Hello,

We supply kits to small drone builders and long-range pilots, who fit their own motors, electronics and battery. We need a bare frame for a 5 inch long-range FPV quadcopter, about 500 a year.

The motors stand 208 mm apart on the diagonal, as our flight settings assume. They have four M2 holes on a 12 mm circle and lift up to 6 N each. Propellers are 5 to 5.2 inch and must clear each other and the frame. They must also stay out of a flight camera picture 100 degrees wide.

The frame carries:
- a flight stack and a video transmitter, each on a 20 x 20 mm M2 pattern, up to 30 mm square and 16 mm tall
- a flight camera 19 or 20 mm wide with an M2 screw each side, tilting up from 15 to 45 degrees
- an action camera with the usual two 3 mm prongs and M5 bolt
- a video antenna with a 3.5 mm stem
- an 18 x 18 x 4.8 mm GPS module
- a battery of up to 250 g, changed by hand in the field, that must not slide in flight.

The bare frame should weigh no more than 70 g. With the propellers off it has to pack into 260 x 80 x 55 mm without the boards coming out. Pilots do break arms, so one must be replaceable outdoors with pocket tools, again leaving the electronics alone.

Builders lay boards and wires straight onto the frame, so it must not short them, nor screen the GPS or the video signal. It will be flown from wet grass and left in parked cars, where it may reach 60 °C.

Please send us a proposal and tell us where it is weak.

Regards

## Design

**What the brief fixes**

Three demands compete: a 208 mm diagonal, 5.2 inch (132 mm) propellers, and a camera view free of them. Full thrust is 6 N at each arm tip. The battery adds 0.25 × 9.81 = 2.5 N on top. Crashes are certain, so arms must be separate pieces.

**Design decisions**

1. **Spread the front motors to clear the picture.** The lens opening sits 22 mm ahead of the front motors.
   - On a square layout the motors stand 147 mm apart, and the discs enter the view 47° off the axis. That leaves 95°, which is too little.
   - With the front pair 170 mm apart, the discs start 56° off the axis, which leaves about 112°.
   - The rows are 134.6 mm apart, so propellers on one side clear by 135.1 − 132.1 = 3.0 mm.
   - The diagonal then puts the rear pair 147 mm apart. A wider front would narrow the rear, where the discs already pass the antenna holder at 1.5 mm.

2. **Clamp four loose arms between two plates.** A one-piece plate with arms saves screws, but one broken arm scraps it and it cannot pack.
   - Each arm has an M2 screw near the plate's edge and an M3 screw further in, under a post. Both go in from below.
   - Thrust puts 6 × 59.5 / 16.1 = 22 N on a front M3 screw and 19 N on a rear one.
   - With the M3 screw out and the M2 eased, the arm swings alongside the body. The closed M3 hole pins it again for flight.

3. **Use phenolic laminate for plates and arms.** Carbon laminate is stiffer and stronger, but it conducts, so it can short boards and screen aerials. Phenolic does neither. We pay for that in stiffness.

4. **Make the arms 4 mm thick.** The rear arm is the worst case.
   - At its M2 hole the section is 7.3 × 4 mm, so the stress is 6 × 80.2 / 19.5 = 25 MPa.
   - With a modulus near 8 GPa the tip rises about 3 mm at full thrust. A 3 mm arm would rise about 7 mm.
   - Arms taper from 9.4 mm at the M2 screw to 6.4 mm at the neck, where the moment is small.

5. **Give the electronics a 20 mm storey.** Six aluminium posts, 5 mm across, separate the middle and top plates.
   - The stack sits between the front and middle posts, the video transmitter behind the middle ones.
   - Stack screws are countersunk into the middle plate's underside, because a front arm's root sweeps beneath them when it folds. A driver reaches them through 4.2 mm holes in the bottom plate.

6. **Print the fittings in PETG.** PLA softens near 60 °C. TPU takes knocks better and grips by stretching, but lets a camera's aim wander.
   - PETG does not stretch, so sleeves have 5.2 mm bores and grip the posts only at a short band of ribs, 4.95 mm across.
   - The plates then shut the sleeves in, so nothing on the posts depends on grip alone.

7. **Put both cameras on one cage.** It stands on the bottom plate's nose and slides down the front posts. Its cheeks are 20.2 mm apart; a 19 mm camera needs a 0.5 mm washer each side. Three lugs on top take the action camera.

8. **Stack the aerials on the rear posts.** The GPS holder goes below and the antenna holder above. The antenna leans back 40°, so it comes nearer upright when the craft pitches forward to cruise.

9. **Hold the battery by friction and teeth.** A 2 mm rubber pad stands 0.35 mm above the screw heads. Five teeth on each edge of the top plate stop the strap creeping.

**Making 500 a year**

- Plates and arms: drilled and routed from laminate sheet, each in one set-up. Inside corners are rounded for the cutter. Arms are symmetric, so two shapes serve all four corners. The routed edges are then varnished.
- Cage, holders and guards: filament printed. At this volume four moulds would not pay, and the cage's hollows would need slides.
- Pad: engraved and cut by laser from self-adhesive rubber sheet.
- Bought: posts, heat-shrink tube, M2 press nuts, M2 × 8 cap screws, M3 × 12 and M3 × 6 button screws, and dots of polyimide film, 9 and 7.5 mm across. Every screw is stainless and has a locking patch. The dots and the varnish aren't in the model yet.

**Leads**

- Motor wires run along the arms.
- The camera lead leaves through the cage's open back.
- The GPS lead passes a notch in its tray.
- The antenna lead runs through the sloping bore.

**Assembly**

1. Press four nuts into the middle plate from above, and stick a 9 mm film dot over each.
2. Offer up the arms and bottom plate from below, then drive the M2 screws.
3. Stand the posts. Drive the four M3 × 12 screws and the two M3 × 6 screws under the tail. Slip a tube over each middle post and shrink it now, while no printed part is near the heat.
4. Slide on the cage, then the GPS holder, then the antenna holder.
5. Fit the top plate with six screws, and stick on the pad.
6. Push a guard onto each arm tip from below. The motor screws later hold it.

The builder fits the flight camera with the cage off, and the boards before the top plate. Six 7.5 mm film dots in the box then go over the top plate's screw heads. To change an arm, unscrew the motor from it, take out the arm's two screws and draw it outward; the motor stays on its wires and the boards stay put.

**Check against the brief**

- 208 mm diagonal, M2 on 12 mm circle: met.
- 5 inch propellers: met, with 8 mm between neighbours and 4 mm to the antenna holder.
- 5.2 inch propellers: to be tested. They clear at rest by 3.0 and 1.5 mm, but arm bending tilts the motor and can take about 1 mm of the smaller gap.
- 100° view: met, about 112° with the lens at the cage's opening.
- Thrust of 6 N: met for the arms' static strength. Even tripled at the hole's edge, 25 MPa becomes 75 MPa, against about 100 MPa for phenolic laminate in bending. Fatigue, the bending of the 1.5 mm plates at the arm roots, the 3 mm of flex and its effect on flight tuning are to be tested.
- Boards: met. A 30 mm stack clears the cage's sleeves by 1.6 mm, and the storey is 20 mm high.
- Flight camera width: to be tested. Printing can take 0.2 mm off the 20.2 mm opening, which leaves no play for a 20 mm camera, or for a 19 mm one with its washers.
- Camera tilt of 15 to 45°: to be tested. A body 20 mm high may stop short of 45° on a single screw; the cage's chin must then be lowered.
- Action camera, antenna and GPS: sizes met, with 3.3 mm gaps for the prongs, a 4.2 mm bore for the stem and an 18.4 mm pocket for the module. The printed grips on the antenna stem and module are to be tested, also hot.
- Battery of 250 g: seat and strap stops provided; holding in flight, with the builder's own strap, to be tested.
- Mass: to be tested. The target is 64 g against the 70 g allowed, but the parts' volumes suggest a few grams more.
- Packed size: met for the frame, about 227 × 70 × 46.5 mm. The battery, action camera and antenna come off first; the boards stay in. Please tell us whether the antenna may come off. With the four M3 screws out, only the rear posts hold the top plate, so put these screws back, without tightening them, once the arms are folded.
- Arm change with pocket tools: met, two arm screws and the motor's four, with two hex keys.
- No shorts or screening: met for the plates and fittings, by phenolic and PETG. The posts and screws are metal, so bare wires must be kept off them. The two middle posts, which no printed sleeve covers, wear heat-shrink tube. Film dots 9 mm across cover the press nuts; over the top and sides of a nut they need 5.6 + 2 × 1.5 = 8.6 mm. The top plate's domed screw heads need 2 × (1.3 + 2.1 + 0.25) = 7.3 mm, so their dots are 7.5 mm across; larger ones would ride up onto the battery pad, which closely surrounds the middle two heads. The video antenna leans out above the GPS module, so GPS reception is to be tested.
- 60 °C: PETG softens near 80 °C, so met for unloaded shape. Creep where the cameras' screws clamp the cage is to be tested at 60 °C.
- Wet grass: not met at the GPS tray, whose floor is open; the rest is to be tested. Phenolic laminate takes up some water at its routed edges, so these are varnished, which adds a step to every plate and arm. How well the varnish keeps water out is what the test must show. Blackened screws can rust, so the M3 screws are stainless, like the M2 ones.

**Weak spots**

- A 50 N knock at a rear motor gives 50 × 80.2 / 19.5 = 206 MPa, more than phenolic laminate bears. The arm will break. Carbon would survive, at the price given in decision 3.
- The pad's centre lies about 18 mm ahead of the middle of the motors. A heavy battery should be strapped further back for balance.
- The GPS tray hangs only 0.7 mm above the ground, so rough landings will scuff it, and wet grass can reach the module through its open floor. The tray must be raised and closed below before release.

design.py (build123d, millimetres) builds the pieces and their assembly, and ends with product, the parts list, where each made piece names the folder of its shop programs. Its other words: bodies: what moves as one, the first standing still; joins: how the copies of a body hold; joints: a tree, each at 0 in the pose drawn; after: joints that move first; holds_by: the pair that keeps a setting, or hand, or load; lifted: off the floor for this move; stops: copies that meet at the end of a range; order: each copy with the way it comes from, and how far; show: about six seconds of the product at work; comes_out: pulls right out; carries: the load of its use; yearly: how many are made in a year; spec: the ratings, loads, sizes and flows of such a product; tools: tool points with their payload.

FILE: design.py
"""5 inch long-range FPV quadcopter frame, deadcat layout, sold without motors or electronics. The tail points to +x."""
from math import asin, atan2, cos, degrees, hypot, radians, sin, sqrt, tan, tau

from build123d import *


# Layers, from the floor up
PLATE_T, ARM_T, POST_L = 1.5, 4, 20
Z_BOTTOM = 2  # the frame stands on the heads of its four pivot screws
Z_ARM = Z_BOTTOM + PLATE_T
Z_MIDDLE = Z_ARM + ARM_T
Z_POST = Z_MIDDLE + PLATE_T
Z_TOP = Z_POST + POST_L
Z_DECK = Z_TOP + PLATE_T

# Motors and posts, as (x, y) on the +y side
WHEELBASE, MOTOR_ROWS, FRONT_TRACK = 208, 134.6, 170  # the 5.2 inch propellers of one side pass each other
FRONT_MOTOR = (-66.8, FRONT_TRACK / 2)
REAR_MOTOR = (FRONT_MOTOR[0] + MOTOR_ROWS, sqrt(WHEELBASE**2 - MOTOR_ROWS**2) - FRONT_TRACK / 2)
FRONT_POST, MIDDLE_POST, REAR_POST = (-57.2, 10), (-17, 10), (38.8, 8)
POST_D, POST_CHAMFER, POST_THREAD_L = 5, 0.3, 7
TUBE_T, TUBE_L = 0.5, 19  # heat-shrink tube insulates the middle posts; it ends short of both plates
KNURL_LAND, KNURL_DEPTH = 1, 0.15
KNURL_AROUND, KNURL_ROWS, KNURL_PIT_W, KNURL_PIT_H = 14, 20, 0.9, 1.4  # the diamonds are drawn coarser than they are rolled
M2, M2_PITCH, M2_HOLE, PIVOT_HOLE, M2_PRINTED = 2, 0.4, 2.2, 2.1, 2.3
M3, M3_PITCH, M3_HOLE, M3_CORE = 3, 0.5, 3.1, 2.5

# Arms: post, pivot and motor lie on one line
FRONT_ROOT, REAR_ROOT = 16.1, 25.8  # post to pivot
ROOT_W, NECK_W, ROOT_R = 9.4, 6.4, 2
ROOT_TAIL = 4.7  # the root runs on past a closed hole for the post's screw, so two screws pin each arm
FRONT_WAIST = (45, 7.8, 80)  # where the short arm's taper eases: distance from the motor, width, radius
MOTOR_CIRCLE, SHAFT_HOLE, TIP_LOBE_R = 12, 5, 3  # 14xx and 15xx motors: 4 x M2 on a 12 mm circle
MOTOR_HOLE = MOTOR_CIRCLE / 2 * cos(radians(45))
TIP_HORN = [(8.8, 0, -1.8), (8.9, 4.3, 1.9), (MOTOR_HOLE, MOTOR_HOLE, TIP_LOBE_R), (0, 8.7, -2.5)]
TIP_HEEL = (-MOTOR_HOLE, MOTOR_HOLE, TIP_LOBE_R)
NECK_X, NECK_R = -13.2, 8


def arm_line(post, motor, root):
    """An arm's length from post to motor, its angle, and the place of its pivot."""
    angle = atan2(motor[1] - post[1], motor[0] - post[0])
    return hypot(motor[0] - post[0], motor[1] - post[1]), degrees(angle), (post[0] + root * cos(angle), post[1] + root * sin(angle))


FRONT_L, FRONT_ANGLE, FRONT_PIVOT = arm_line(FRONT_POST, FRONT_MOTOR, FRONT_ROOT)
REAR_L, REAR_ANGLE, REAR_PIVOT = arm_line(MIDDLE_POST, REAR_MOTOR, REAR_ROOT)

# Lower plates. An outline is a row of circles (x, y, radius) joined by tangents; a negative radius is a hollow
STACK, STACK_X, VIDEO_X = 20, -36.9, 9.6  # 20 x 20 M2 patterns for the flight stack and the video transmitter
LOBE_R, NOSE_X, NOSE_R = 4.8, -79, 12.4
STACK_SINK = 4.4  # for the owner's ISO 7046 M2 stack screws: their heads lie flush under the middle plate, clear of the arms' roots
NUT_HOLE, KEY_HOLE = 3.7, 4.2
LOBES = [(*REAR_PIVOT, LOBE_R), (-22.6, 24.3, -10), (-46.7, 21.3, -7), (*FRONT_PIVOT, LOBE_R)]
MIDDLE_EDGE = [(42.6, 0, -4.3), (*REAR_POST, 3.9), (31.5, 15.6, -5), (24.9, 14.2, -3), (VIDEO_X + STACK / 2, STACK / 2, 3.6),
               (14.3, 14.9, -3), (7, 16.8, -4.3), *LOBES, (-67, 9, -5)]
MIDDLE_WINDOWS = [(-43.5, -30.5, 13, 13, 2.5), (-24.3, -20, 13, 13, 1.5), (-14, -3.2, 13.4, 13.4, 2.5),
                  (1.8, 17.5, 12.2, 11.4, 2.5), (21.3, 34, 11.2, 10.2, 2.5)]  # from x, to x, the two widths, corner radius
BOTTOM_EDGE = [(19.4, 0, -25), *LOBES, (-66.9, NOSE_R + 4, -4), (NOSE_X, 0, NOSE_R)]
BOTTOM_WINDOW = (STACK_X - 4.8, STACK_X + 4.8, 9.6, 9.6, 2.5)
NOSE_WINDOW_R = 7.8
NOSE_WINDOW_END, NOSE_WINDOW_CORNER = -65, 2
NOSE_WINDOW = [(NOSE_WINDOW_END - NOSE_WINDOW_CORNER, NOSE_WINDOW_R - NOSE_WINDOW_CORNER, NOSE_WINDOW_CORNER), (NOSE_X, 0, NOSE_WINDOW_R)]

# Top plate
TOP_TAIL = [(43.2, 0, -5), (*REAR_POST, 3.6), (34.5, 16.3, -5)]
TOP_NOSE = [(-12.5, 17.5, -5), (*MIDDLE_POST, 3.4), (-21.7, 17.4, -5), (-52.2, 17.4, -5), (*FRONT_POST, 3.8), (-60, 6.5, 2)]  # front edge
TEETH, TOOTH_X, TOOTH_Y, TOOTH_PITCH, TOOTH_H, TOOTH_R, GULLET_R, TOP_TAPER = 5, 9.5, 11.9, 3, 0.8, 0.9, 0.8, 0.025
TOP_WINDOWS = [(-13.2, 2.4, 9.8, 9.6, 2.2), (8.6, 32, 9.4, 8.8, 2.2)]
VENTS, VENT_X, VENT_PITCH, VENT_W, VENT_H, VENT_SLANT, VENT_R = 3, -50.6, 6.5, 3.8, 10.2, 30, 0.9
# Two ornamental cut-outs follow the slanted vents
FORK_VENT = [(-35.6, -4.3, 0.8), (-31.2, -0.4, -0.9), (-22.8, 1.3, 0.8), (-29.6, 2.75, -0.65), (-26, 4.2, 0.8), (-29.4, 1, 4)]
CURL_VENT = [(-31.9, -4.3, 0.8), (-21.8, -4.3, 0.8), (-29.4, -2.9, -0.6), (-22.8, 1.3, 3.6), (-23.1, 4.1, 0.8), (-22.8, 1.3, -2), (-29.9, -2.3, 1.6)]

# Battery pad
PAD_T, TREAD_PITCH, TREAD_PIT, TREAD_DEPTH = 2, 1.4, 0.8, 0.3
PAD_EDGE = [(-7.7, 0, -5.7), (1, 7.5, 1.8), (1, 9.2, 1.8), (-12.3, 10, 1.2), (MIDDLE_POST[0], 10.4, -3.3), (-21.7, 10, 1.2),
            (-35.7, 9.4, 1.6), (-35.7, 7.3, 1.6), (-24.4, 0, -5.7)]

# Printed fittings. Their grips are sized for PETG; in TPU they would be plain bores that stretch
GRIP = 0.09  # what a guard or the GPS tray is tight across; printed openings come out 0.1 to 0.2 smaller still
FIT_GAP, RIB_W, RIB_LEAD = 0.2, 1.8, 0.6  # the GPS tray stands clear of its module and steadies it by crush ribs
SLEEVE_D, SLEEVE_BORE = 7.4, POST_D + 0.2
SLEEVE_GRIP, SLEEVE_BAND = 0.05, 1  # a sleeve slides down its post, and only a band of short ribs at its top grips
BORE_RIBS, BORE_RIB_ARC = 3, 40
GUARD_FLOOR, GUARD_H, GUARD_WALL, GUARD_FROM, GUARD_LEDGE = 2, 5.8, 1.6, 1.4, 0.7
GUARD_RIM, GUARD_HOLE = 0.4, 3
GUARD_HEAD_HOLE, GUARD_WEB = 4.1, 0.6  # for ISO 4762 M2 motor screws
GUARD_HEEL = (-9, 0, -2.5)

# Camera cage: x from the middle of the nose, z from the bottom plate
CAGE_POST = (FRONT_POST[0] - NOSE_X, FRONT_POST[1])
CAGE_PLAY = 0.2  # the cage stands on its rail; its sleeves end short of both plates, so the screws clamp the posts alone
CAGE_STEP, CAGE_H, CAGE_BACK = Z_POST - Z_ARM + CAGE_PLAY, Z_TOP - Z_ARM - CAGE_PLAY, 15.8
CAGE_W, CAMERA_W, SHOULDER_R, ROOF_T, ROOM_R = 24.6, 20.2, 3.4, 1.6, 2  # takes a 20 mm camera, or a 19 mm one with a 0.5 mm washer a side; TPU cheeks would give
LENS_AT, LENS_TILT, LENS_STRAIGHT, LENS_W = (-9.9, 22.6), 31, 11, 17  # the oval opening, on the face of the front hoop
LIP_W, LIP_DEPTH, LIP_R = 22.8, 4, 1.3
COLLAR_DROP, COLLAR_BACK, COLLAR_STRAIGHT, COLLAR_W, COLLAR_T, COLLAR_R = 1.2, 1.5, 12.2, 25, 4.4, 2
THROAT_W, THROAT_STRAIGHT, THROAT_L = 23.2, 13.2, 13
RAIL_H, RAIL_R = 4.2, 1.1  # flush with the cheeks inside: with the cage lifted off, the camera goes in from below
CHIN_X, CHIN_H, CHIN_OUTER_R, CHIN_INNER_R = -4, 4.6, 11, 7.4
CHEEK_SIDE = [(CAGE_POST[0], 2, 0), (CAGE_POST[0], CAGE_H, 0), (15, CAGE_H + 5, -5), (1.6, 24.6, 4), (-4.6, 14, 4), (-3, 2, 0)]
CHEEK_WINDOW = [(-4.8, 13.6, 0.6), (-8.2, 5.7, 1), (-0.9, 5.7, 1), (0.6, 7.2, 1)]
SLEEVE_BLEND_R = 5  # each cheek sweeps out into its sleeve
CAMERA_PIVOT = (-1.7, 16.5)  # for a camera with one M2 screw a side, which tilts from 15 to 45 degrees
TWIN_PIVOT, TWIN_PITCH, TWIN_TILT = (4.8, 18.1), 6, 30  # for one with two; the lower screw runs in the slot
CAMERA_AHEAD, CAMERA_R, ROOM_FRONT = 4.9, 1, 2.3  # room for the camera's body ahead of its screws, its corners, and the hoop left before it
CROWN_W, CROWN_R = 22.4, 1.9
CROWN_BACK, ROOF_GAP_W = CAGE_BACK + 0.4, 16.6  # behind the crown the roof is open between the cheeks
CROWN_SIDE = [(CROWN_BACK, 23.5, 0), (CROWN_BACK - 2, 27.8, 2), (9, 40.1, -10), (0.6, 30.4, 2.2), (9, 38.6, 13.6)]
LUG_SIDE = [(CAGE_BACK, 26, 0), (CAGE_BACK - 7, 36, 7), (-2.3, 30, 0), (4, 26, 0)]
# Action camera mount, GoPro pattern: two prongs 3 thick that end in R7.5 about an M5 bolt
LUGS_W, LUG_T, LUG_GAP, LUG_R, LUG_LEAD, LUG_AT, LUG_HOLE = 18.4, 2.8, 3.3, 2, 0.4, (8.5, 36.7), 5.3
PRONG_ROOM_R, PRONG_FLOOR = 7.8, 1.4  # the gaps' floors are hollowed about the bolt
LUG_NUT_AF, LUG_NUT_DEPTH = 8.2, 2  # a pocket in the right lug keeps an ISO 4032 M5 nut from turning

# Antenna holder: x from the rear posts, z from its underside
ANTENNA_H, ANTENNA_W, ANTENNA_R = 12.4, 16.8, 2
ANTENNA_SIDE = [(0.5, 0, 0), (6, 0, 0), (9.4, 8.1, 3.6), (0.5, ANTENNA_H - 0.4, 0)]
MAST_TIP, MAST_LEAN, MAST_L, MAST_D = (11.5, 21), 40, 14, 7.2
STEM_D, STEM_GRIP, MAST_BORE = 3.5, 0.05, 4.2  # a 3.5 mm antenna stem slides freely in the bore
MAST_BAND, MAST_RIB_ARC, MAST_RIB_LEAD = 1, 20, 1  # only three narrow ribs at the mouth grip it
MAST_SLIT_W, MAST_SLIT_L = 0.6, 8.5  # TPU would stretch; in PETG a slit on the tail side lets the mouth spring open

# GPS holder: x from the tray's front wall, z from its underside
TRAY, TRAY_H, TRAY_AT, TRAY_SLOPE = 22, 6.6, (43.3, 6.4), 15
GPS, GPS_T = 18, 4.8  # takes an 18 x 18 x 4.8 mm GPS module
LEDGE, LEDGE_T = 4.5, 0.6  # the module lies on a ledge across each corner
SNAP, SNAP_L = 0.45, 5  # and a lip on each side wall snaps over it
GPS_GAP = (9.6, 8.2)  # the opening between the sleeves, across and along
GPS_SLEEVE_H, GPS_NOTCH_W, GPS_NOTCH_H = 7, 9, 3  # the notch lets the module's lead in
GPS_WEB = [(0, 0), (6.3, 0), (7.3, 2.7), (2.5, GPS_SLEEVE_H), (0, GPS_SLEEVE_H)]  # from the rear posts and the middle plate's face

# Bought fasteners. Every screw has a nylon locking patch against vibration; they are listed plain
PLATE_SCREW_L = 6
LOCK_SCREW_L, PIVOT_SCREW_L = 12, 8
NUT_D, NUT_H, NUT_SHANK_L = 5.56, 1.5, 1.4
NUT_SHANK_D = 3.75  # the root of the knurl; its teeth, 4.2 across, cut into the plate

# In flight the arms are bolted fast. For packing, one swings about its eased outer screw once its post's screw is right out
FRONT_FOLD, REAR_FOLD = (-4, 106), (-91.6, 46.8)  # one arm at a time; folded together, the front pair's guards meet sooner
LOCK_OUT = LOCK_SCREW_L / M3_PITCH * 360  # the screw has then left the post, the arm and the bottom plate
PIVOT_EASED, PIVOT_OUT = 180, (Z_BOTTOM + PIVOT_SCREW_L - Z_POST + NUT_SHANK_L) / M2_PITCH * 360

SIDES = (-1, 1)
BASE = (Align.CENTER, Align.CENTER, Align.MIN)


def pair(point):
    return [(point[0], side * point[1]) for side in SIDES]


def mirrored(half):
    """A whole outline from its +y half, given from the +x end."""
    return [*half, *((x, -y, r) for x, y, r in reversed(half) if y)]


def grown(circles, by):
    return [(x, y, r + by) for x, y, r in circles]


def outline(circles):
    """The face inside a row of circles and their tangents, taken anticlockwise. Radius 0 is a sharp corner."""
    following = circles[1:] + circles[:1]
    headings = [atan2(v - y, u - x) + asin((r - s) / hypot(u - x, v - y)) for (x, y, r), (u, v, s) in zip(circles, following)]

    def touch(circle, heading):
        return circle[0] + circle[2] * sin(heading), circle[1] - circle[2] * cos(heading)

    with BuildSketch(mode=Mode.PRIVATE) as sketch:
        with BuildLine():
            for circle, after, come, go in zip(circles, following, headings[-1:] + headings, headings):
                if circle[2]:
                    turn = (go - come) % tau if circle[2] > 0 else -((come - go) % tau)
                    ThreePointArc(touch(circle, come), touch(circle, come + turn / 2), touch(circle, go))
                Line(touch(circle, go), touch(after, go))
        make_face()
    face = sketch.face()
    return face if face.normal_at().Z > 0 else -face


def window(x0, x1, w0, w1, r):
    return outline(mirrored([(x1 - r, w1 / 2 - r, r), (x0 + r, w0 / 2 - r, r)]))


def arm(length, root, waist=None):
    """A flat arm for either side, with its motor at the origin and its root toward -x."""
    pivot, end = root - length, -length - ROOT_TAIL
    taper = [(-waist[0], waist[1] / 2 + waist[2], -waist[2])] if waist else []
    edge = [*TIP_HORN, TIP_HEEL, (NECK_X, NECK_W / 2 + NECK_R, -NECK_R), *taper, (pivot, ROOT_W / 2 - ROOT_R, ROOT_R), (end + ROOT_R, ROOT_W / 2 - ROOT_R, ROOT_R)]
    with BuildPart() as part:
        extrude(outline(mirrored(edge)), ARM_T)
        Hole(SHAFT_HOLE / 2)
        with PolarLocations(MOTOR_CIRCLE / 2, 4, start_angle=45):
            Hole(M2_HOLE / 2)
        with Locations((pivot, 0)):
            Hole(PIVOT_HOLE / 2)
        with Locations((-length, 0)):
            Hole(M3_HOLE / 2)
    return part.part


def make_front_arm():
    return arm(FRONT_L, FRONT_ROOT, FRONT_WAIST)


def make_rear_arm():
    return arm(REAR_L, REAR_ROOT)


def make_bottom_plate():
    with BuildPart() as part:
        with BuildSketch():
            add(outline(mirrored(BOTTOM_EDGE)))
            add(window(*BOTTOM_WINDOW), mode=Mode.SUBTRACT)
            add(outline(mirrored(NOSE_WINDOW)), mode=Mode.SUBTRACT)
        extrude(amount=PLATE_T)
        with Locations(*pair(FRONT_POST), *pair(MIDDLE_POST)):
            Hole(M3_HOLE / 2)
        with Locations(*pair(FRONT_PIVOT), *pair(REAR_PIVOT)):
            Hole(PIVOT_HOLE / 2)
        with Locations((STACK_X, 0)), GridLocations(STACK, STACK, 2, 2):  # the stack screws and their driver pass through these
            Hole(KEY_HOLE / 2)
    return part.part


def make_middle_plate():
    with BuildPart() as part:
        with BuildSketch():
            add(outline(mirrored(MIDDLE_EDGE)))
            add([window(*sizes) for sizes in MIDDLE_WINDOWS], mode=Mode.SUBTRACT)
        extrude(amount=PLATE_T)
        with Locations(*pair(FRONT_POST), *pair(MIDDLE_POST), *pair(REAR_POST)):
            Hole(M3_HOLE / 2)
        with Locations(*pair(FRONT_PIVOT), *pair(REAR_PIVOT)):
            Hole(NUT_HOLE / 2)
        with Locations((VIDEO_X, 0)), GridLocations(STACK, STACK, 2, 2):
            Hole(M2_HOLE / 2)
        with Locations(Location((STACK_X, 0, 0), (180, 0, 0))), GridLocations(STACK, STACK, 2, 2):
            CounterSinkHole(M2_HOLE / 2, STACK_SINK / 2, counter_sink_angle=90)
    return part.part


def make_top_plate():
    teeth = []  # they keep the battery strap from sliding
    for k in range(-1, 2 * TEETH):
        back = k * TOOTH_PITCH / 2
        y = TOOTH_Y + back * TOP_TAPER
        teeth.append((TOOTH_X - back, y + GULLET_R, -GULLET_R) if k % 2 else (TOOTH_X - back, y + TOOTH_H - TOOTH_R, TOOTH_R))
    half_h, half_w = VENT_H / 2 - VENT_R, VENT_W / 2 - VENT_R / cos(radians(VENT_SLANT))
    lean = half_h * tan(radians(VENT_SLANT))
    vent = outline([(a * half_w + b * lean, b * half_h, VENT_R) for a, b in ((1, -1), (1, 1), (-1, 1), (-1, -1))])
    with BuildPart() as part:
        with BuildSketch():
            add(outline(mirrored([*TOP_TAIL, *teeth, *TOP_NOSE])))
            add([window(*sizes) for sizes in TOP_WINDOWS], mode=Mode.SUBTRACT)
            add([outline(FORK_VENT), outline(CURL_VENT)], mode=Mode.SUBTRACT)
            with Locations(*((VENT_X + k * VENT_PITCH, 0) for k in range(VENTS))):
                add(vent, mode=Mode.SUBTRACT)
        extrude(amount=PLATE_T)
        with Locations(*pair(FRONT_POST), *pair(MIDDLE_POST), *pair(REAR_POST)):
            Hole(M3_HOLE / 2)
    return part.part


def tread():
    """Middles of the pad's diamond pits, on a grid at 45 degrees."""
    face, step = outline(grown(mirrored(PAD_EDGE), -TREAD_PIT * 0.8)), TREAD_PITCH * cos(radians(45))
    grid = [(MIDDLE_POST[0] + i * step, j * step) for j in range(-11, 12) for i in range(-21, 22) if (i + j) % 2 == 0]
    return [p for p in grid if face.is_inside(p)]


def make_battery_pad():
    pits = tread()
    with BuildPart() as part:
        extrude(outline(mirrored(PAD_EDGE)), PAD_T)
        with Locations(*((*p, PAD_T) for p in pits)):
            Box(TREAD_PIT, TREAD_PIT, 2 * TREAD_DEPTH, rotation=(0, 0, 45), mode=Mode.SUBTRACT)
    return part.part


def make_post():
    """A stock knurled standoff, tapped M3 at both ends."""
    step = (POST_L - 2 * KNURL_LAND) / (KNURL_ROWS + 1)
    with BuildPart(mode=Mode.PRIVATE) as pit:
        with BuildSketch(Plane.YZ.offset(POST_D / 2)) as mouth:
            Polygon((KNURL_PIT_W / 2, 0), (0, KNURL_PIT_H / 2), (-KNURL_PIT_W / 2, 0), (0, -KNURL_PIT_H / 2), align=None)
        loft([mouth.sketch.face(), Vertex(POST_D / 2 - KNURL_DEPTH, 0, 0)])
    with BuildPart() as part:
        Cylinder(POST_D / 2, POST_L, align=BASE)
        chamfer(part.edges().filter_by(GeomType.CIRCLE), POST_CHAMFER)
        Hole(M3_CORE / 2)
        with Locations(Plane.XY.offset(POST_L), -Plane.XY):
            Hole(M3 / 2, POST_THREAD_L)
        rows = [Location((0, 0, KNURL_LAND + (k + 1) * step), (0, 0, (k % 2 + 0.5) * 180 / KNURL_AROUND)) for k in range(KNURL_ROWS)]
        with Locations(*rows), PolarLocations(0, KNURL_AROUND):
            add(pit.part, mode=Mode.SUBTRACT)
    return part.part


def make_post_tube():
    """Heat-shrink tube, as shrunk onto a middle post."""
    with BuildPart() as part:
        Cylinder(POST_D / 2 + TUBE_T, TUBE_L, align=BASE)
        Hole((POST_D - SLEEVE_GRIP) / 2)
    return part.part


def crush_rib(height):
    """An upright rib, ramped at its top, that reaches half the grip past its origin toward -x."""
    root, tip = FIT_GAP + 0.1, -GRIP / 2
    with BuildPart(mode=Mode.PRIVATE) as part:
        with BuildSketch(Plane.XZ):
            Polygon((root, 0), (root, height), (tip, height - RIB_LEAD), (tip, 0), align=None)
        extrude(amount=RIB_W / 2, both=True)
    return part.part


def ribbed_bore(d, height, ribs_d, band, arc=BORE_RIB_ARC, lead=RIB_LEAD):
    """The room inside a tube with a band of ribs at its top, ramped at both ends. No rib stands on the +x side."""
    root, tip = d / 2 + 0.1, ribs_d / 2
    with BuildPart(mode=Mode.PRIVATE) as rib:
        with BuildSketch(Plane.XZ):
            Polygon((root, height - band - 2 * lead), (root, height), (tip, height - lead), (tip, height - lead - band), align=None)
        revolve(revolution_arc=arc)
    with BuildPart(mode=Mode.PRIVATE) as part:
        Cylinder(d / 2, height, align=BASE)
        with PolarLocations(0, BORE_RIBS, start_angle=180 - arc / 2):
            add(rib.part, mode=Mode.SUBTRACT)
    return part.part


def sleeve_bore(height):
    return ribbed_bore(SLEEVE_BORE, height, POST_D - SLEEVE_GRIP, SLEEVE_BAND)


def slab(side_view, width, radius):
    """A side view drawn out evenly across the centre line, with the edges of both faces rounded."""
    with BuildPart(mode=Mode.PRIVATE) as part:
        extrude(Plane.XZ * outline(side_view), width / 2, both=True)
        fillet([e for face in part.faces().filter_by(Axis.Y) for e in face.edges()], radius)
    return part.part


def hoop(plane, straight, width, depth, radius, opening=0):
    """One of the two oval hoops round the lens."""
    with BuildPart(mode=Mode.PRIVATE) as part:
        with BuildSketch(plane):
            SlotCenterToCenter(straight, width)
            if opening:
                SlotCenterToCenter(straight, opening, mode=Mode.SUBTRACT)
        extrude(amount=depth)
        faces = part.faces().filter_by(plane).sort_by(Axis(plane.origin, plane.z_dir))
        fillet([*faces[0].edges(), *faces[-1].outer_wire().edges()], radius)
    return part.part


def cage_rail():
    """The U that lies on the nose of the bottom plate, filled at its bend."""
    with BuildPart(mode=Mode.PRIVATE) as part:
        with BuildSketch():
            add(outline(mirrored([(CAGE_BACK, NOSE_R, 0), (0, 0, NOSE_R)])))
            add(outline(mirrored([(CAGE_BACK + 1, CAMERA_W / 2, 0), (0, 0, CAMERA_W / 2)])), mode=Mode.SUBTRACT)
        extrude(amount=RAIL_H)
        fillet([e for e in part.edges().group_by(Axis.Z)[-1] if e.center().X < CAGE_BACK - 1], RAIL_R)
        with BuildSketch():
            Circle(CHIN_OUTER_R)
            split(bisect_by=Plane.YZ.offset(CHIN_X), keep=Keep.BOTTOM)
            Circle(CHIN_INNER_R, mode=Mode.SUBTRACT)
        extrude(amount=CHIN_H)
        with Locations((CHIN_X, 0, 0)):  # square corners behind the chin let a 20 mm camera pass
            Box(-CHIN_X, CAMERA_W, CHIN_H, align=(Align.MIN, Align.CENTER, Align.MIN), mode=Mode.SUBTRACT)
    return part.part


def cage_cheeks():
    """The two cheeks and the roof as one block, rounded along its top and front, and stepped over the arms."""
    with BuildPart(mode=Mode.PRIVATE) as part:
        extrude(Plane.XZ * outline(CHEEK_SIDE), CAGE_W / 2, both=True)
        rim = [e for face in part.faces().filter_by(Axis.Y) for e in face.edges()]
        fillet([e for e in rim if e.center().Z > RAIL_H and e.center().X < CAGE_POST[0] - 0.1], SHOULDER_R)
        with Locations((CAGE_BACK, 0, 0)):
            Box(CAGE_W, CAGE_W, CAGE_STEP, align=(Align.MIN, Align.CENTER, Align.MIN), mode=Mode.SUBTRACT)
    return part.part


def cage_sleeve():
    """The +y sleeve, blended into its cheek."""
    r, cheek = SLEEVE_D / 2, CAGE_W / 2 - CAGE_POST[1]
    reach = sqrt((r + SLEEVE_BLEND_R) ** 2 - (cheek + SLEEVE_BLEND_R) ** 2)
    with BuildPart(mode=Mode.PRIVATE) as part:
        with BuildSketch(Plane.XY.offset(CAGE_STEP)), Locations(CAGE_POST):
            Polygon((0, 0), (-reach, cheek + SLEEVE_BLEND_R), (-reach, 0), align=None)
            with Locations((-reach, cheek + SLEEVE_BLEND_R)):
                Circle(SLEEVE_BLEND_R, mode=Mode.SUBTRACT)
            Circle(r)
        extrude(amount=CAGE_H - CAGE_STEP)
    return part.part


def cage_lugs():
    with BuildPart(mode=Mode.PRIVATE) as part:
        add(slab(LUG_SIDE, LUGS_W, LUG_R))
        with Locations((LUG_AT[0], 0, LUG_AT[1])), GridLocations(0, LUG_T + LUG_GAP, 1, 2):
            Box(CAGE_W, LUG_GAP, CAGE_W, mode=Mode.SUBTRACT)
        chamfer([e for face in part.faces().filter_by(Axis.Y).sort_by(Axis.Y)[1:-1] for e in face.edges()], LUG_LEAD)
    return part.part


def camera_room(front):
    """What the corners of the camera's body sweep about either pivot, and the lens opening, which dips under the prongs."""
    side_view = [(CROWN_BACK, CAGE_STEP, 0), (CROWN_BACK, CAGE_H - ROOF_T, 0),
                 (*TWIN_PIVOT, hypot(CAMERA_AHEAD, (CAMERA_W - TWIN_PITCH) / 2)), (*CAMERA_PIVOT, hypot(CAMERA_AHEAD, CAMERA_W / 2))]
    with BuildPart(mode=Mode.PRIVATE) as part:
        extrude(Plane.XZ * outline(side_view), CAMERA_W / 2, both=True)
        split(bisect_by=front.offset(ROOM_FRONT))
        fillet([e for face in part.faces().filter_by(Axis.Y) for e in face.edges()], CAMERA_R)
        with BuildSketch(front):
            SlotCenterToCenter(LENS_STRAIGHT, LENS_W)
        extrude(amount=THROAT_L)
        with Locations((LUG_AT[0], 0, LUG_AT[1])):
            Cylinder(PRONG_ROOM_R + PRONG_FLOOR, CAGE_W, rotation=(90, 0, 0), mode=Mode.SUBTRACT)
    return part.part


def make_camera_cage():
    tilt = radians(LENS_TILT)
    front = Plane((LENS_AT[0], 0, LENS_AT[1]), x_dir=(sin(tilt), 0, cos(tilt)), z_dir=(cos(tilt), 0, -sin(tilt)))
    behind = Plane(front.from_local_coords((-COLLAR_DROP, 0, COLLAR_BACK)), x_dir=front.x_dir, z_dir=front.z_dir)
    lip = hoop(front, LENS_STRAIGHT, LIP_W, LIP_DEPTH, LIP_R, LENS_W)
    collar = hoop(behind, COLLAR_STRAIGHT, COLLAR_W, COLLAR_T, COLLAR_R)
    cheeks, crown, lugs, rail = cage_cheeks(), slab(CROWN_SIDE, CROWN_W, CROWN_R), cage_lugs(), cage_rail()
    room, sleeve, bore = camera_room(front), cage_sleeve(), sleeve_bore(CAGE_H - CAGE_STEP)
    with BuildPart() as part:
        # the throat that runs back from the hoops, the cheeks, and the crown with its three lugs
        with BuildSketch(behind.offset(COLLAR_T / 2)):
            SlotCenterToCenter(THROAT_STRAIGHT, THROAT_W)
        extrude(amount=THROAT_L)
        split(bisect_by=Plane.XY)
        add([cheeks, crown, lugs, collar, lip])
        # the camera's room, open behind and below
        add(room, mode=Mode.SUBTRACT)
        with BuildSketch(Plane.YZ.offset(CHIN_X)):
            RectangleRounded(CAMERA_W, 2 * (CAGE_H - ROOF_T), ROOM_R)
        extrude(amount=CAGE_POST[0] - CHIN_X, mode=Mode.SUBTRACT)
        with Locations((CROWN_BACK, 0, 0)):
            Box(CAGE_W, ROOF_GAP_W, 2 * CAGE_H, align=(Align.MIN, Align.CENTER, Align.MIN), mode=Mode.SUBTRACT)
        # windows and rail
        extrude(Plane.XZ * outline(CHEEK_WINDOW), CAGE_W, both=True, mode=Mode.SUBTRACT)
        Cylinder(CHIN_INNER_R, 2 * CHIN_H, align=BASE, mode=Mode.SUBTRACT)
        add(rail)
        # sleeves
        add(sleeve)
        mirror(sleeve, about=Plane.XZ)
        with Locations(*((*p, CAGE_STEP) for p in pair(CAGE_POST))):
            add(bore, mode=Mode.SUBTRACT)
        # room for the action camera's prongs and nut
        with Locations((LUG_AT[0], 0, LUG_AT[1])), GridLocations(0, LUG_T + LUG_GAP, 1, 2):
            Cylinder(PRONG_ROOM_R, LUG_GAP, rotation=(90, 0, 0), mode=Mode.SUBTRACT)
        with BuildSketch(Plane.XZ.offset(-LUGS_W / 2)), Locations(LUG_AT):
            RegularPolygon(LUG_NUT_AF / 2, 6, major_radius=False, rotation=30)
        extrude(amount=LUG_NUT_DEPTH, mode=Mode.SUBTRACT)
        # holes for the camera's screws and the action camera's bolt
        with BuildSketch(Plane.XZ):
            with Locations(CAMERA_PIVOT, TWIN_PIVOT):
                Circle(M2_PRINTED / 2)
            SlotArc(Edge.make_circle(TWIN_PITCH, Plane((*TWIN_PIVOT, 0)), 270 - TWIN_TILT, 270), M2_PRINTED)
            with Locations(LUG_AT):
                Circle(LUG_HOLE / 2)
        extrude(amount=CAGE_W, both=True, mode=Mode.SUBTRACT)
    return part.part


def make_antenna_holder():
    tip = Location((MAST_TIP[0], 0, MAST_TIP[1]), (0, MAST_LEAN, 0))
    hanging = (Align.CENTER, Align.CENTER, Align.MAX)
    block, bore = slab(ANTENNA_SIDE, ANTENNA_W, ANTENNA_R), sleeve_bore(ANTENNA_H)
    mast_bore = ribbed_bore(MAST_BORE, 2 * MAST_L, STEM_D - STEM_GRIP, MAST_BAND, MAST_RIB_ARC, MAST_RIB_LEAD)
    with BuildPart() as part:
        add(block)
        with Locations(tip):
            Cylinder(MAST_D / 2, MAST_L, align=hanging)
            Box(MAST_D / 2 + MAST_SLIT_W, MAST_SLIT_W, MAST_SLIT_L, align=(Align.MIN, Align.CENTER, Align.MAX), mode=Mode.SUBTRACT)
            with Locations((0, 0, -2 * MAST_L)):
                add(mast_bore, mode=Mode.SUBTRACT)
        with Locations(*pair((0, REAR_POST[1]))):
            Cylinder(SLEEVE_D / 2, ANTENNA_H, align=BASE)
            add(bore, mode=Mode.SUBTRACT)
    return part.part


TRAY_PLACE = Location((TRAY_AT[0], 0, TRAY_AT[1]), (0, TRAY_SLOPE, 0))


def make_gps_holder():
    seat = Plane(TRAY_PLACE.inverse() * Location((REAR_POST[0], 0, Z_POST)))  # the middle plate's face, between the rear posts
    bore, rib = sleeve_bore(GPS_SLEEVE_H), crush_rib(LEDGE_T + GPS_T / 2)
    pocket, shut = GPS + 2 * FIT_GAP, LEDGE_T + GPS_T - FIT_GAP  # each lip's slope starts where it just bears on the module's edge
    with BuildPart() as part:
        # the web from the sleeves to the tray, open between the posts
        with BuildSketch(Plane(seat.origin, x_dir=seat.x_dir, z_dir=-seat.y_dir)):
            Polygon(*GPS_WEB, align=None)
        extrude(amount=TRAY / 2, both=True)
        with BuildSketch(seat):
            SlotOverall(*GPS_GAP, rotation=90)
        extrude(amount=GPS_SLEEVE_H, mode=Mode.SUBTRACT)
        with Locations(seat), Locations(*pair((0, REAR_POST[1]))):
            Cylinder(SLEEVE_D / 2, GPS_SLEEVE_H, align=BASE)
            add(bore, mode=Mode.SUBTRACT)
        # the tray
        Box(TRAY, TRAY, TRAY_H, align=(Align.MIN, Align.CENTER, Align.MIN))
        with BuildSketch() as floor:
            with Locations((TRAY / 2, 0)):
                Rectangle(pocket, pocket)
            chamfer(floor.vertices(), LEDGE)
        extrude(amount=LEDGE_T, mode=Mode.SUBTRACT)
        with Locations((TRAY / 2, 0, LEDGE_T)):
            Box(pocket, pocket, 2 * TRAY_H, align=BASE, mode=Mode.SUBTRACT)
        with Locations((TRAY / 2, 0, 0)), GridLocations(GPS / 2, 0, 2, 1), PolarLocations(GPS / 2, 2, start_angle=90):
            add(rib)
        with BuildSketch(Plane.YZ.offset(TRAY / 2)):
            Polygon((pocket / 2, shut), (pocket / 2, TRAY_H), (pocket / 2 - SNAP, shut + SNAP), align=None)
            mirror(about=Plane.YZ)
        extrude(amount=SNAP_L / 2, both=True)
        Box(TRAY / 2, GPS_NOTCH_W, GPS_NOTCH_H, align=BASE, mode=Mode.SUBTRACT)
    return part.part


def make_arm_guard():
    """It keys into the horns of the arm's tip, and its walls grip them. The heads of the motor's two inner screws pass
    through it and bear on the arm, so their preload doesn't creep; the two outer ones hold it by a thin web."""
    pad = mirrored([*TIP_HORN, TIP_HEEL, GUARD_HEEL])
    with BuildPart() as part:
        with BuildSketch():
            add(outline(grown(pad, GUARD_WALL)))
            split(bisect_by=Plane.YZ.offset(GUARD_FROM))
        extrude(amount=GUARD_H)
        extrude(outline(grown(pad, GUARD_LEDGE)), GUARD_FLOOR)
        extrude(Plane.XY.offset(GUARD_FLOOR) * outline(grown(pad, -GRIP / 2)), GUARD_H, mode=Mode.SUBTRACT)
        fillet([e for e in part.edges().group_by(Axis.Z)[-1] if e.center().X > GUARD_FROM + 0.01], GUARD_RIM)  # also leads the arm in
        Hole(GUARD_HOLE / 2)
        with Locations(*pair((-MOTOR_HOLE, MOTOR_HOLE))):
            Hole(GUARD_HEAD_HOLE / 2)
        with Locations(*(Location(p, (180, 0, 0)) for p in pair((MOTOR_HOLE, MOTOR_HOLE)))):
            CounterBoreHole(M2_PRINTED / 2, GUARD_HEAD_HOLE / 2, GUARD_FLOOR - GUARD_WEB)
    return part.part


def button_screw(length):
    """ISO 7380 M3."""
    with BuildPart() as part:
        with BuildSketch(Plane.XZ):
            with BuildLine():
                Polyline((1.3, 1.65), (0, 1.65), (0, -length), (1.15, -length), (M3 / 2, 0.35 - length), (M3 / 2, 0), (2.85, 0), (2.85, 0.25))
                RadiusArc((2.85, 0.25), (1.3, 1.65), -3)
            make_face()
        revolve()
        with BuildSketch(Plane.XY.offset(1.65)):
            RegularPolygon(1, 6, major_radius=False)
        extrude(amount=-1.1, mode=Mode.SUBTRACT)
    return part.part


def make_plate_screw():
    return button_screw(PLATE_SCREW_L)


def make_lock_screw():
    return button_screw(LOCK_SCREW_L)


def make_pivot_screw():
    """ISO 4762 M2."""
    with BuildPart() as part:
        Cylinder(1.9, M2, align=BASE)
        Cylinder(M2 / 2, PIVOT_SCREW_L, align=(Align.CENTER, Align.CENTER, Align.MAX))
        chamfer(part.edges().filter_by(GeomType.CIRCLE).sort_by(Axis.Z)[0], 0.24)
        chamfer(part.edges().filter_by(GeomType.CIRCLE).sort_by(Axis.Z)[-1], 0.15)
        with BuildSketch(Plane.XY.offset(M2)):
            RegularPolygon(0.75, 6, major_radius=False)
        extrude(amount=-1.1, mode=Mode.SUBTRACT)
    return part.part


def make_press_nut():
    """Broaching nut for laminates, M2, with a knurled shank."""
    with BuildPart() as part:
        Cylinder(NUT_D / 2, NUT_H, align=BASE)
        chamfer(part.edges().filter_by(GeomType.CIRCLE).sort_by(Axis.Z)[-1], 0.25)
        Cylinder(NUT_SHANK_D / 2, NUT_SHANK_L, align=(Align.CENTER, Align.CENTER, Align.MAX))
        chamfer(part.edges().filter_by(GeomType.CIRCLE).sort_by(Axis.Z)[0], 0.3)
        Hole(M2 / 2)
    return part.part


def at_motor(motor, angle, side, z):
    return Location((motor[0], side * motor[1], z), (0, 0, side * angle))


ARM_POSTS = [*pair(FRONT_POST), *pair(MIDDLE_POST)]
POSTS = [*ARM_POSTS, *pair(REAR_POST)]
PIVOTS = [*pair(FRONT_PIVOT), *pair(REAR_PIVOT)]
ARM_LINES = [(FRONT_MOTOR, FRONT_ANGLE), (REAR_MOTOR, REAR_ANGLE)]

if __name__ == "__main__":
    front_arm, rear_arm, guard, post, tube = make_front_arm(), make_rear_arm(), make_arm_guard(), make_post(), make_post_tube()
    plate_screw, lock_screw, pivot_screw, nut = make_plate_screw(), make_lock_screw(), make_pivot_screw(), make_press_nut()
    assembly = Compound(children=[
        Location((0, 0, Z_MIDDLE)) * make_middle_plate(),  # Middle plate-1
        Location((0, 0, Z_BOTTOM)) * make_bottom_plate(),  # Bottom plate-1
        Location((0, 0, Z_TOP)) * make_top_plate(),  # Top plate-1
        *[at_motor(FRONT_MOTOR, FRONT_ANGLE, side, Z_ARM) * front_arm for side in SIDES],  # Front arm
        *[at_motor(REAR_MOTOR, REAR_ANGLE, side, Z_ARM) * rear_arm for side in SIDES],  # Rear arm
        *[at_motor(*line, side, Z_ARM - GUARD_FLOOR) * guard for line in ARM_LINES for side in SIDES],  # Arm guard
        *[Location((*p, Z_POST)) * post for p in POSTS],  # Post
        *[Location((*p, Z_POST + (POST_L - TUBE_L) / 2)) * tube for p in pair(MIDDLE_POST)],  # Post tube
        Location((NOSE_X, 0, Z_ARM)) * make_camera_cage(),  # Camera cage-1
        Location((REAR_POST[0], 0, Z_TOP - ANTENNA_H)) * make_antenna_holder(),  # Antenna holder-1
        TRAY_PLACE * make_gps_holder(),  # GPS holder-1
        Location((0, 0, Z_DECK)) * make_battery_pad(),  # Battery pad-1
        *[Location((*p, Z_POST)) * nut for p in PIVOTS],  # Press nut
        *[Location((*p, Z_BOTTOM), (180, 0, 0)) * pivot_screw for p in PIVOTS],  # Pivot screw
        *[Location((*p, Z_BOTTOM), (180, 0, 0)) * lock_screw for p in ARM_POSTS],  # Lock screw
        *[Location((*p, Z_DECK)) * plate_screw for p in POSTS],  # Plate screw
        *[Location((*p, Z_MIDDLE), (180, 0, 0)) * plate_screw for p in pair(REAR_POST)],  # Plate screw
    ])

CARBON = {"material": "phenolic laminate", "finish": "#4d484e plastic"}
PRINT = {"material": "PETG", "finish": "#2aa5f7 plastic"}
ARMS = ["Front arm-1", "Front arm-2", "Rear arm-1", "Rear arm-2"]
CORNERS = ["front left", "front right", "rear left", "rear right"]
FOLD_WAYS = [-1, 1, 1, -1]  # the front arms swing forward, the rear arms backward
FOLDS = [FRONT_FOLD] * 2 + [REAR_FOLD] * 2
FOLD_STOPS = [  # what meets at either end of each swing
    (["Front arm-1", "Camera cage-1"], ["Front arm-1", "Camera cage-1"]),
    (["Front arm-2", "Camera cage-1"], ["Front arm-2", "Camera cage-1"]),
    (["Arm guard-3", "Arm guard-1"], ["Rear arm-1", "GPS holder-1"]),
    (["Arm guard-4", "Arm guard-2"], ["Rear arm-2", "GPS holder-1"]),
]
PACKED = [180 - FRONT_ANGLE] * 2 + [REAR_ANGLE] * 2  # alongside the body
UNDONE = {f"{corner} {screw}": turn for corner in CORNERS for screw, turn in (("lock", LOCK_OUT), ("pivot", PIVOT_EASED))}
UP, DOWN = [0, 0, 1], [0, 0, -1]
THRUST, BATTERY_KG = 6, 0.25  # newtons of a 1507 motor at full throttle; a 2200 mAh pack


def copies(name, first, last):
    return [f"{name}-{k}" for k in range(first, last + 1)]


product = {
    "name": "5 inch long-range FPV quadcopter frame, 208 mm",
    "yearly": 500,
    "pieces": {
        "Middle plate": {"folder": "middle_plate", **CARBON},
        "Bottom plate": {"folder": "bottom_plate", **CARBON},
        "Top plate": {"folder": "top_plate", **CARBON},
        "Front arm": {"folder": "front_arm", **CARBON},
        "Rear arm": {"folder": "rear_arm", **CARBON},
        "Arm guard": {"folder": "arm_guard", **PRINT},
        "Camera cage": {"folder": "camera_cage", **PRINT},
        "Antenna holder": {"folder": "antenna_holder", **PRINT},
        "GPS holder": {"folder": "gps_holder", **PRINT},
        "Post": {"bought": f"knurled round standoff M3 x {POST_L}, {POST_D} across, tapped at both ends", "material": "aluminium 6061-T6", "finish": "black anodised", "grams": 0.7,
                 "threads": [{"male": False, "d": M3, "pitch": M3_PITCH, "from": [0, 0, a], "to": [0, 0, b]} for a, b in ((0, POST_THREAD_L), (POST_L, POST_L - POST_THREAD_L))]},
        "Post tube": {"bought": f"heat-shrink tube 6.4 mm, 2:1, {TUBE_L} long when shrunk", "material": "polyethylene", "finish": "#222222 plastic", "grams": 0.16},
        "Battery pad": {"folder": "battery_pad", "material": "rubber", "finish": "black rubber"},
        "Press nut": {"bought": "broaching press nut M2, knurled shank", "material": "stainless steel 304", "finish": "stainless steel", "grams": 0.3,
                      "threads": [{"male": False, "d": M2, "pitch": M2_PITCH, "from": [0, 0, NUT_H], "to": [0, 0, -NUT_SHANK_L]}]},
        "Pivot screw": {"bought": f"ISO4762 M2x{PIVOT_SCREW_L}", "finish": "stainless steel"},
        "Lock screw": {"bought": f"ISO7380 M3x{LOCK_SCREW_L}", "finish": "stainless steel"},
        "Plate screw": {"bought": f"ISO7380 M3x{PLATE_SCREW_L}", "finish": "stainless steel"},
    },
    "bodies": {
        "frame": ["Middle plate-1"],
        **{f"{corner} arm": [ARMS[k], f"Arm guard-{k + 1}"] for k, corner in enumerate(CORNERS)},
        **{f"{corner} lock": [f"Lock screw-{k + 1}"] for k, corner in enumerate(CORNERS)},
        **{f"{corner} pivot": [f"Pivot screw-{k + 1}"] for k, corner in enumerate(CORNERS)},
    },
    "joins": [
        *[[nut, "Middle plate-1", "press"] for nut in copies("Press nut", 1, 4)],
        *[[guard, arm_copy, "press"] for guard, arm_copy in zip(copies("Arm guard", 1, 4), ARMS)],
        # the sleeves grip the posts' knurl and are also shut in between the plates
        *[["Camera cage-1", post, "press"] for post in copies("Post", 1, 2)],
        *[[holder, post, "press"] for holder in ("GPS holder-1", "Antenna holder-1") for post in copies("Post", 5, 6)],
        *[[tube, post, "press"] for tube, post in zip(copies("Post tube", 1, 2), copies("Post", 3, 4))],  # shrunk on
        ["Battery pad-1", "Top plate-1", "glue"],  # its self-adhesive back
    ],
    "joints": [
        *[{"name": f"{corner} lock", "type": "screw", "on": "frame", "moves": f"{corner} lock", "at": [*ARM_POSTS[k], Z_BOTTOM], "axis": DOWN,
           "pitch": M3_PITCH, "range": [0, LOCK_OUT], "comes_out": True, "lifted": True} for k, corner in enumerate(CORNERS)],
        *[{"name": f"{corner} pivot", "type": "screw", "on": "frame", "moves": f"{corner} pivot", "at": [*PIVOTS[k], Z_BOTTOM], "axis": DOWN,
           "pitch": M2_PITCH, "range": [0, PIVOT_OUT], "comes_out": True, "lifted": True} for k, corner in enumerate(CORNERS)],
        *[{"name": f"{corner} fold", "type": "hinge", "on": "frame", "moves": f"{corner} arm", "at": [*PIVOTS[k], Z_ARM], "axis": [0, 0, FOLD_WAYS[k]],
           "range": list(FOLDS[k]), "after": {f"{corner} lock": LOCK_OUT, f"{corner} pivot": PIVOT_EASED}, "holds_by": ["Bottom plate-1", ARMS[k]], "lifted": True}
          for k, corner in enumerate(CORNERS)],
    ],
    "stops": [{"joint": f"{corner} fold", "at": end, "between": meeting} for k, corner in enumerate(CORNERS) for end, meeting in zip(FOLDS[k], FOLD_STOPS[k])],
    "order": [
        {"put": ["Middle plate-1"]},
        {"put": copies("Press nut", 1, 4), "from": UP, "travel": 10},
        {"put": ARMS, "from": DOWN, "travel": 10},
        {"put": ["Bottom plate-1"], "from": DOWN, "travel": 10},
        {"put": copies("Pivot screw", 1, 4), "from": DOWN, "travel": 15},
        {"put": copies("Post", 1, 6), "from": UP, "travel": 10},
        {"put": copies("Lock screw", 1, 4), "from": DOWN, "travel": 20},
        {"put": copies("Plate screw", 7, 8), "from": DOWN, "travel": 15},
        {"put": copies("Post tube", 1, 2), "from": UP, "travel": 30},
        {"put": ["Camera cage-1"], "from": UP, "travel": 30},
        {"put": ["GPS holder-1"], "from": UP, "travel": 30},
        {"put": ["Antenna holder-1"], "from": UP, "travel": 20},
        {"put": ["Top plate-1"], "from": UP, "travel": 20},
        {"put": copies("Plate screw", 1, 6), "from": UP, "travel": 15},
        {"put": ["Battery pad-1"], "from": UP, "travel": 10},
        {"put": copies("Arm guard", 1, 4), "from": DOWN, "travel": 10},
    ],
    "show": [
        {"move": UNDONE, "seconds": 1.2},
        {"move": {f"{corner} fold": angle for corner, angle in zip(CORNERS, PACKED)}, "seconds": 1.9},
        {"move": {f"{corner} fold": 0 for corner in CORNERS}, "seconds": 1.9},
        {"move": dict.fromkeys(UNDONE, 0), "seconds": 1.2},
    ],
    # The kit is sold without motors, boards or cables, so it has no drives
    "tools": [{"on": "Battery pad-1", "at": [MIDDLE_POST[0], 0, Z_DECK + PAD_T], "payload_kg": BATTERY_KG}],
    "carries": [{"on": ["Battery pad-1"], "newtons": BATTERY_KG * 9.81}],
    "spec": {
        "grams": 64,
        "mates": [["Middle plate-1", f"holes {STACK}"], ["Front arm-1", f"PCD {MOTOR_CIRCLE}"], ["Rear arm-1", f"PCD {MOTOR_CIRCLE}"]],
        "loads": [{"on": copy, "newtons": THRUST, "way": UP, "at": [*motor, Z_MIDDLE]} for copy, motor in zip(ARMS, [*pair(FRONT_MOTOR), *pair(REAR_MOTOR)])],
    },
}
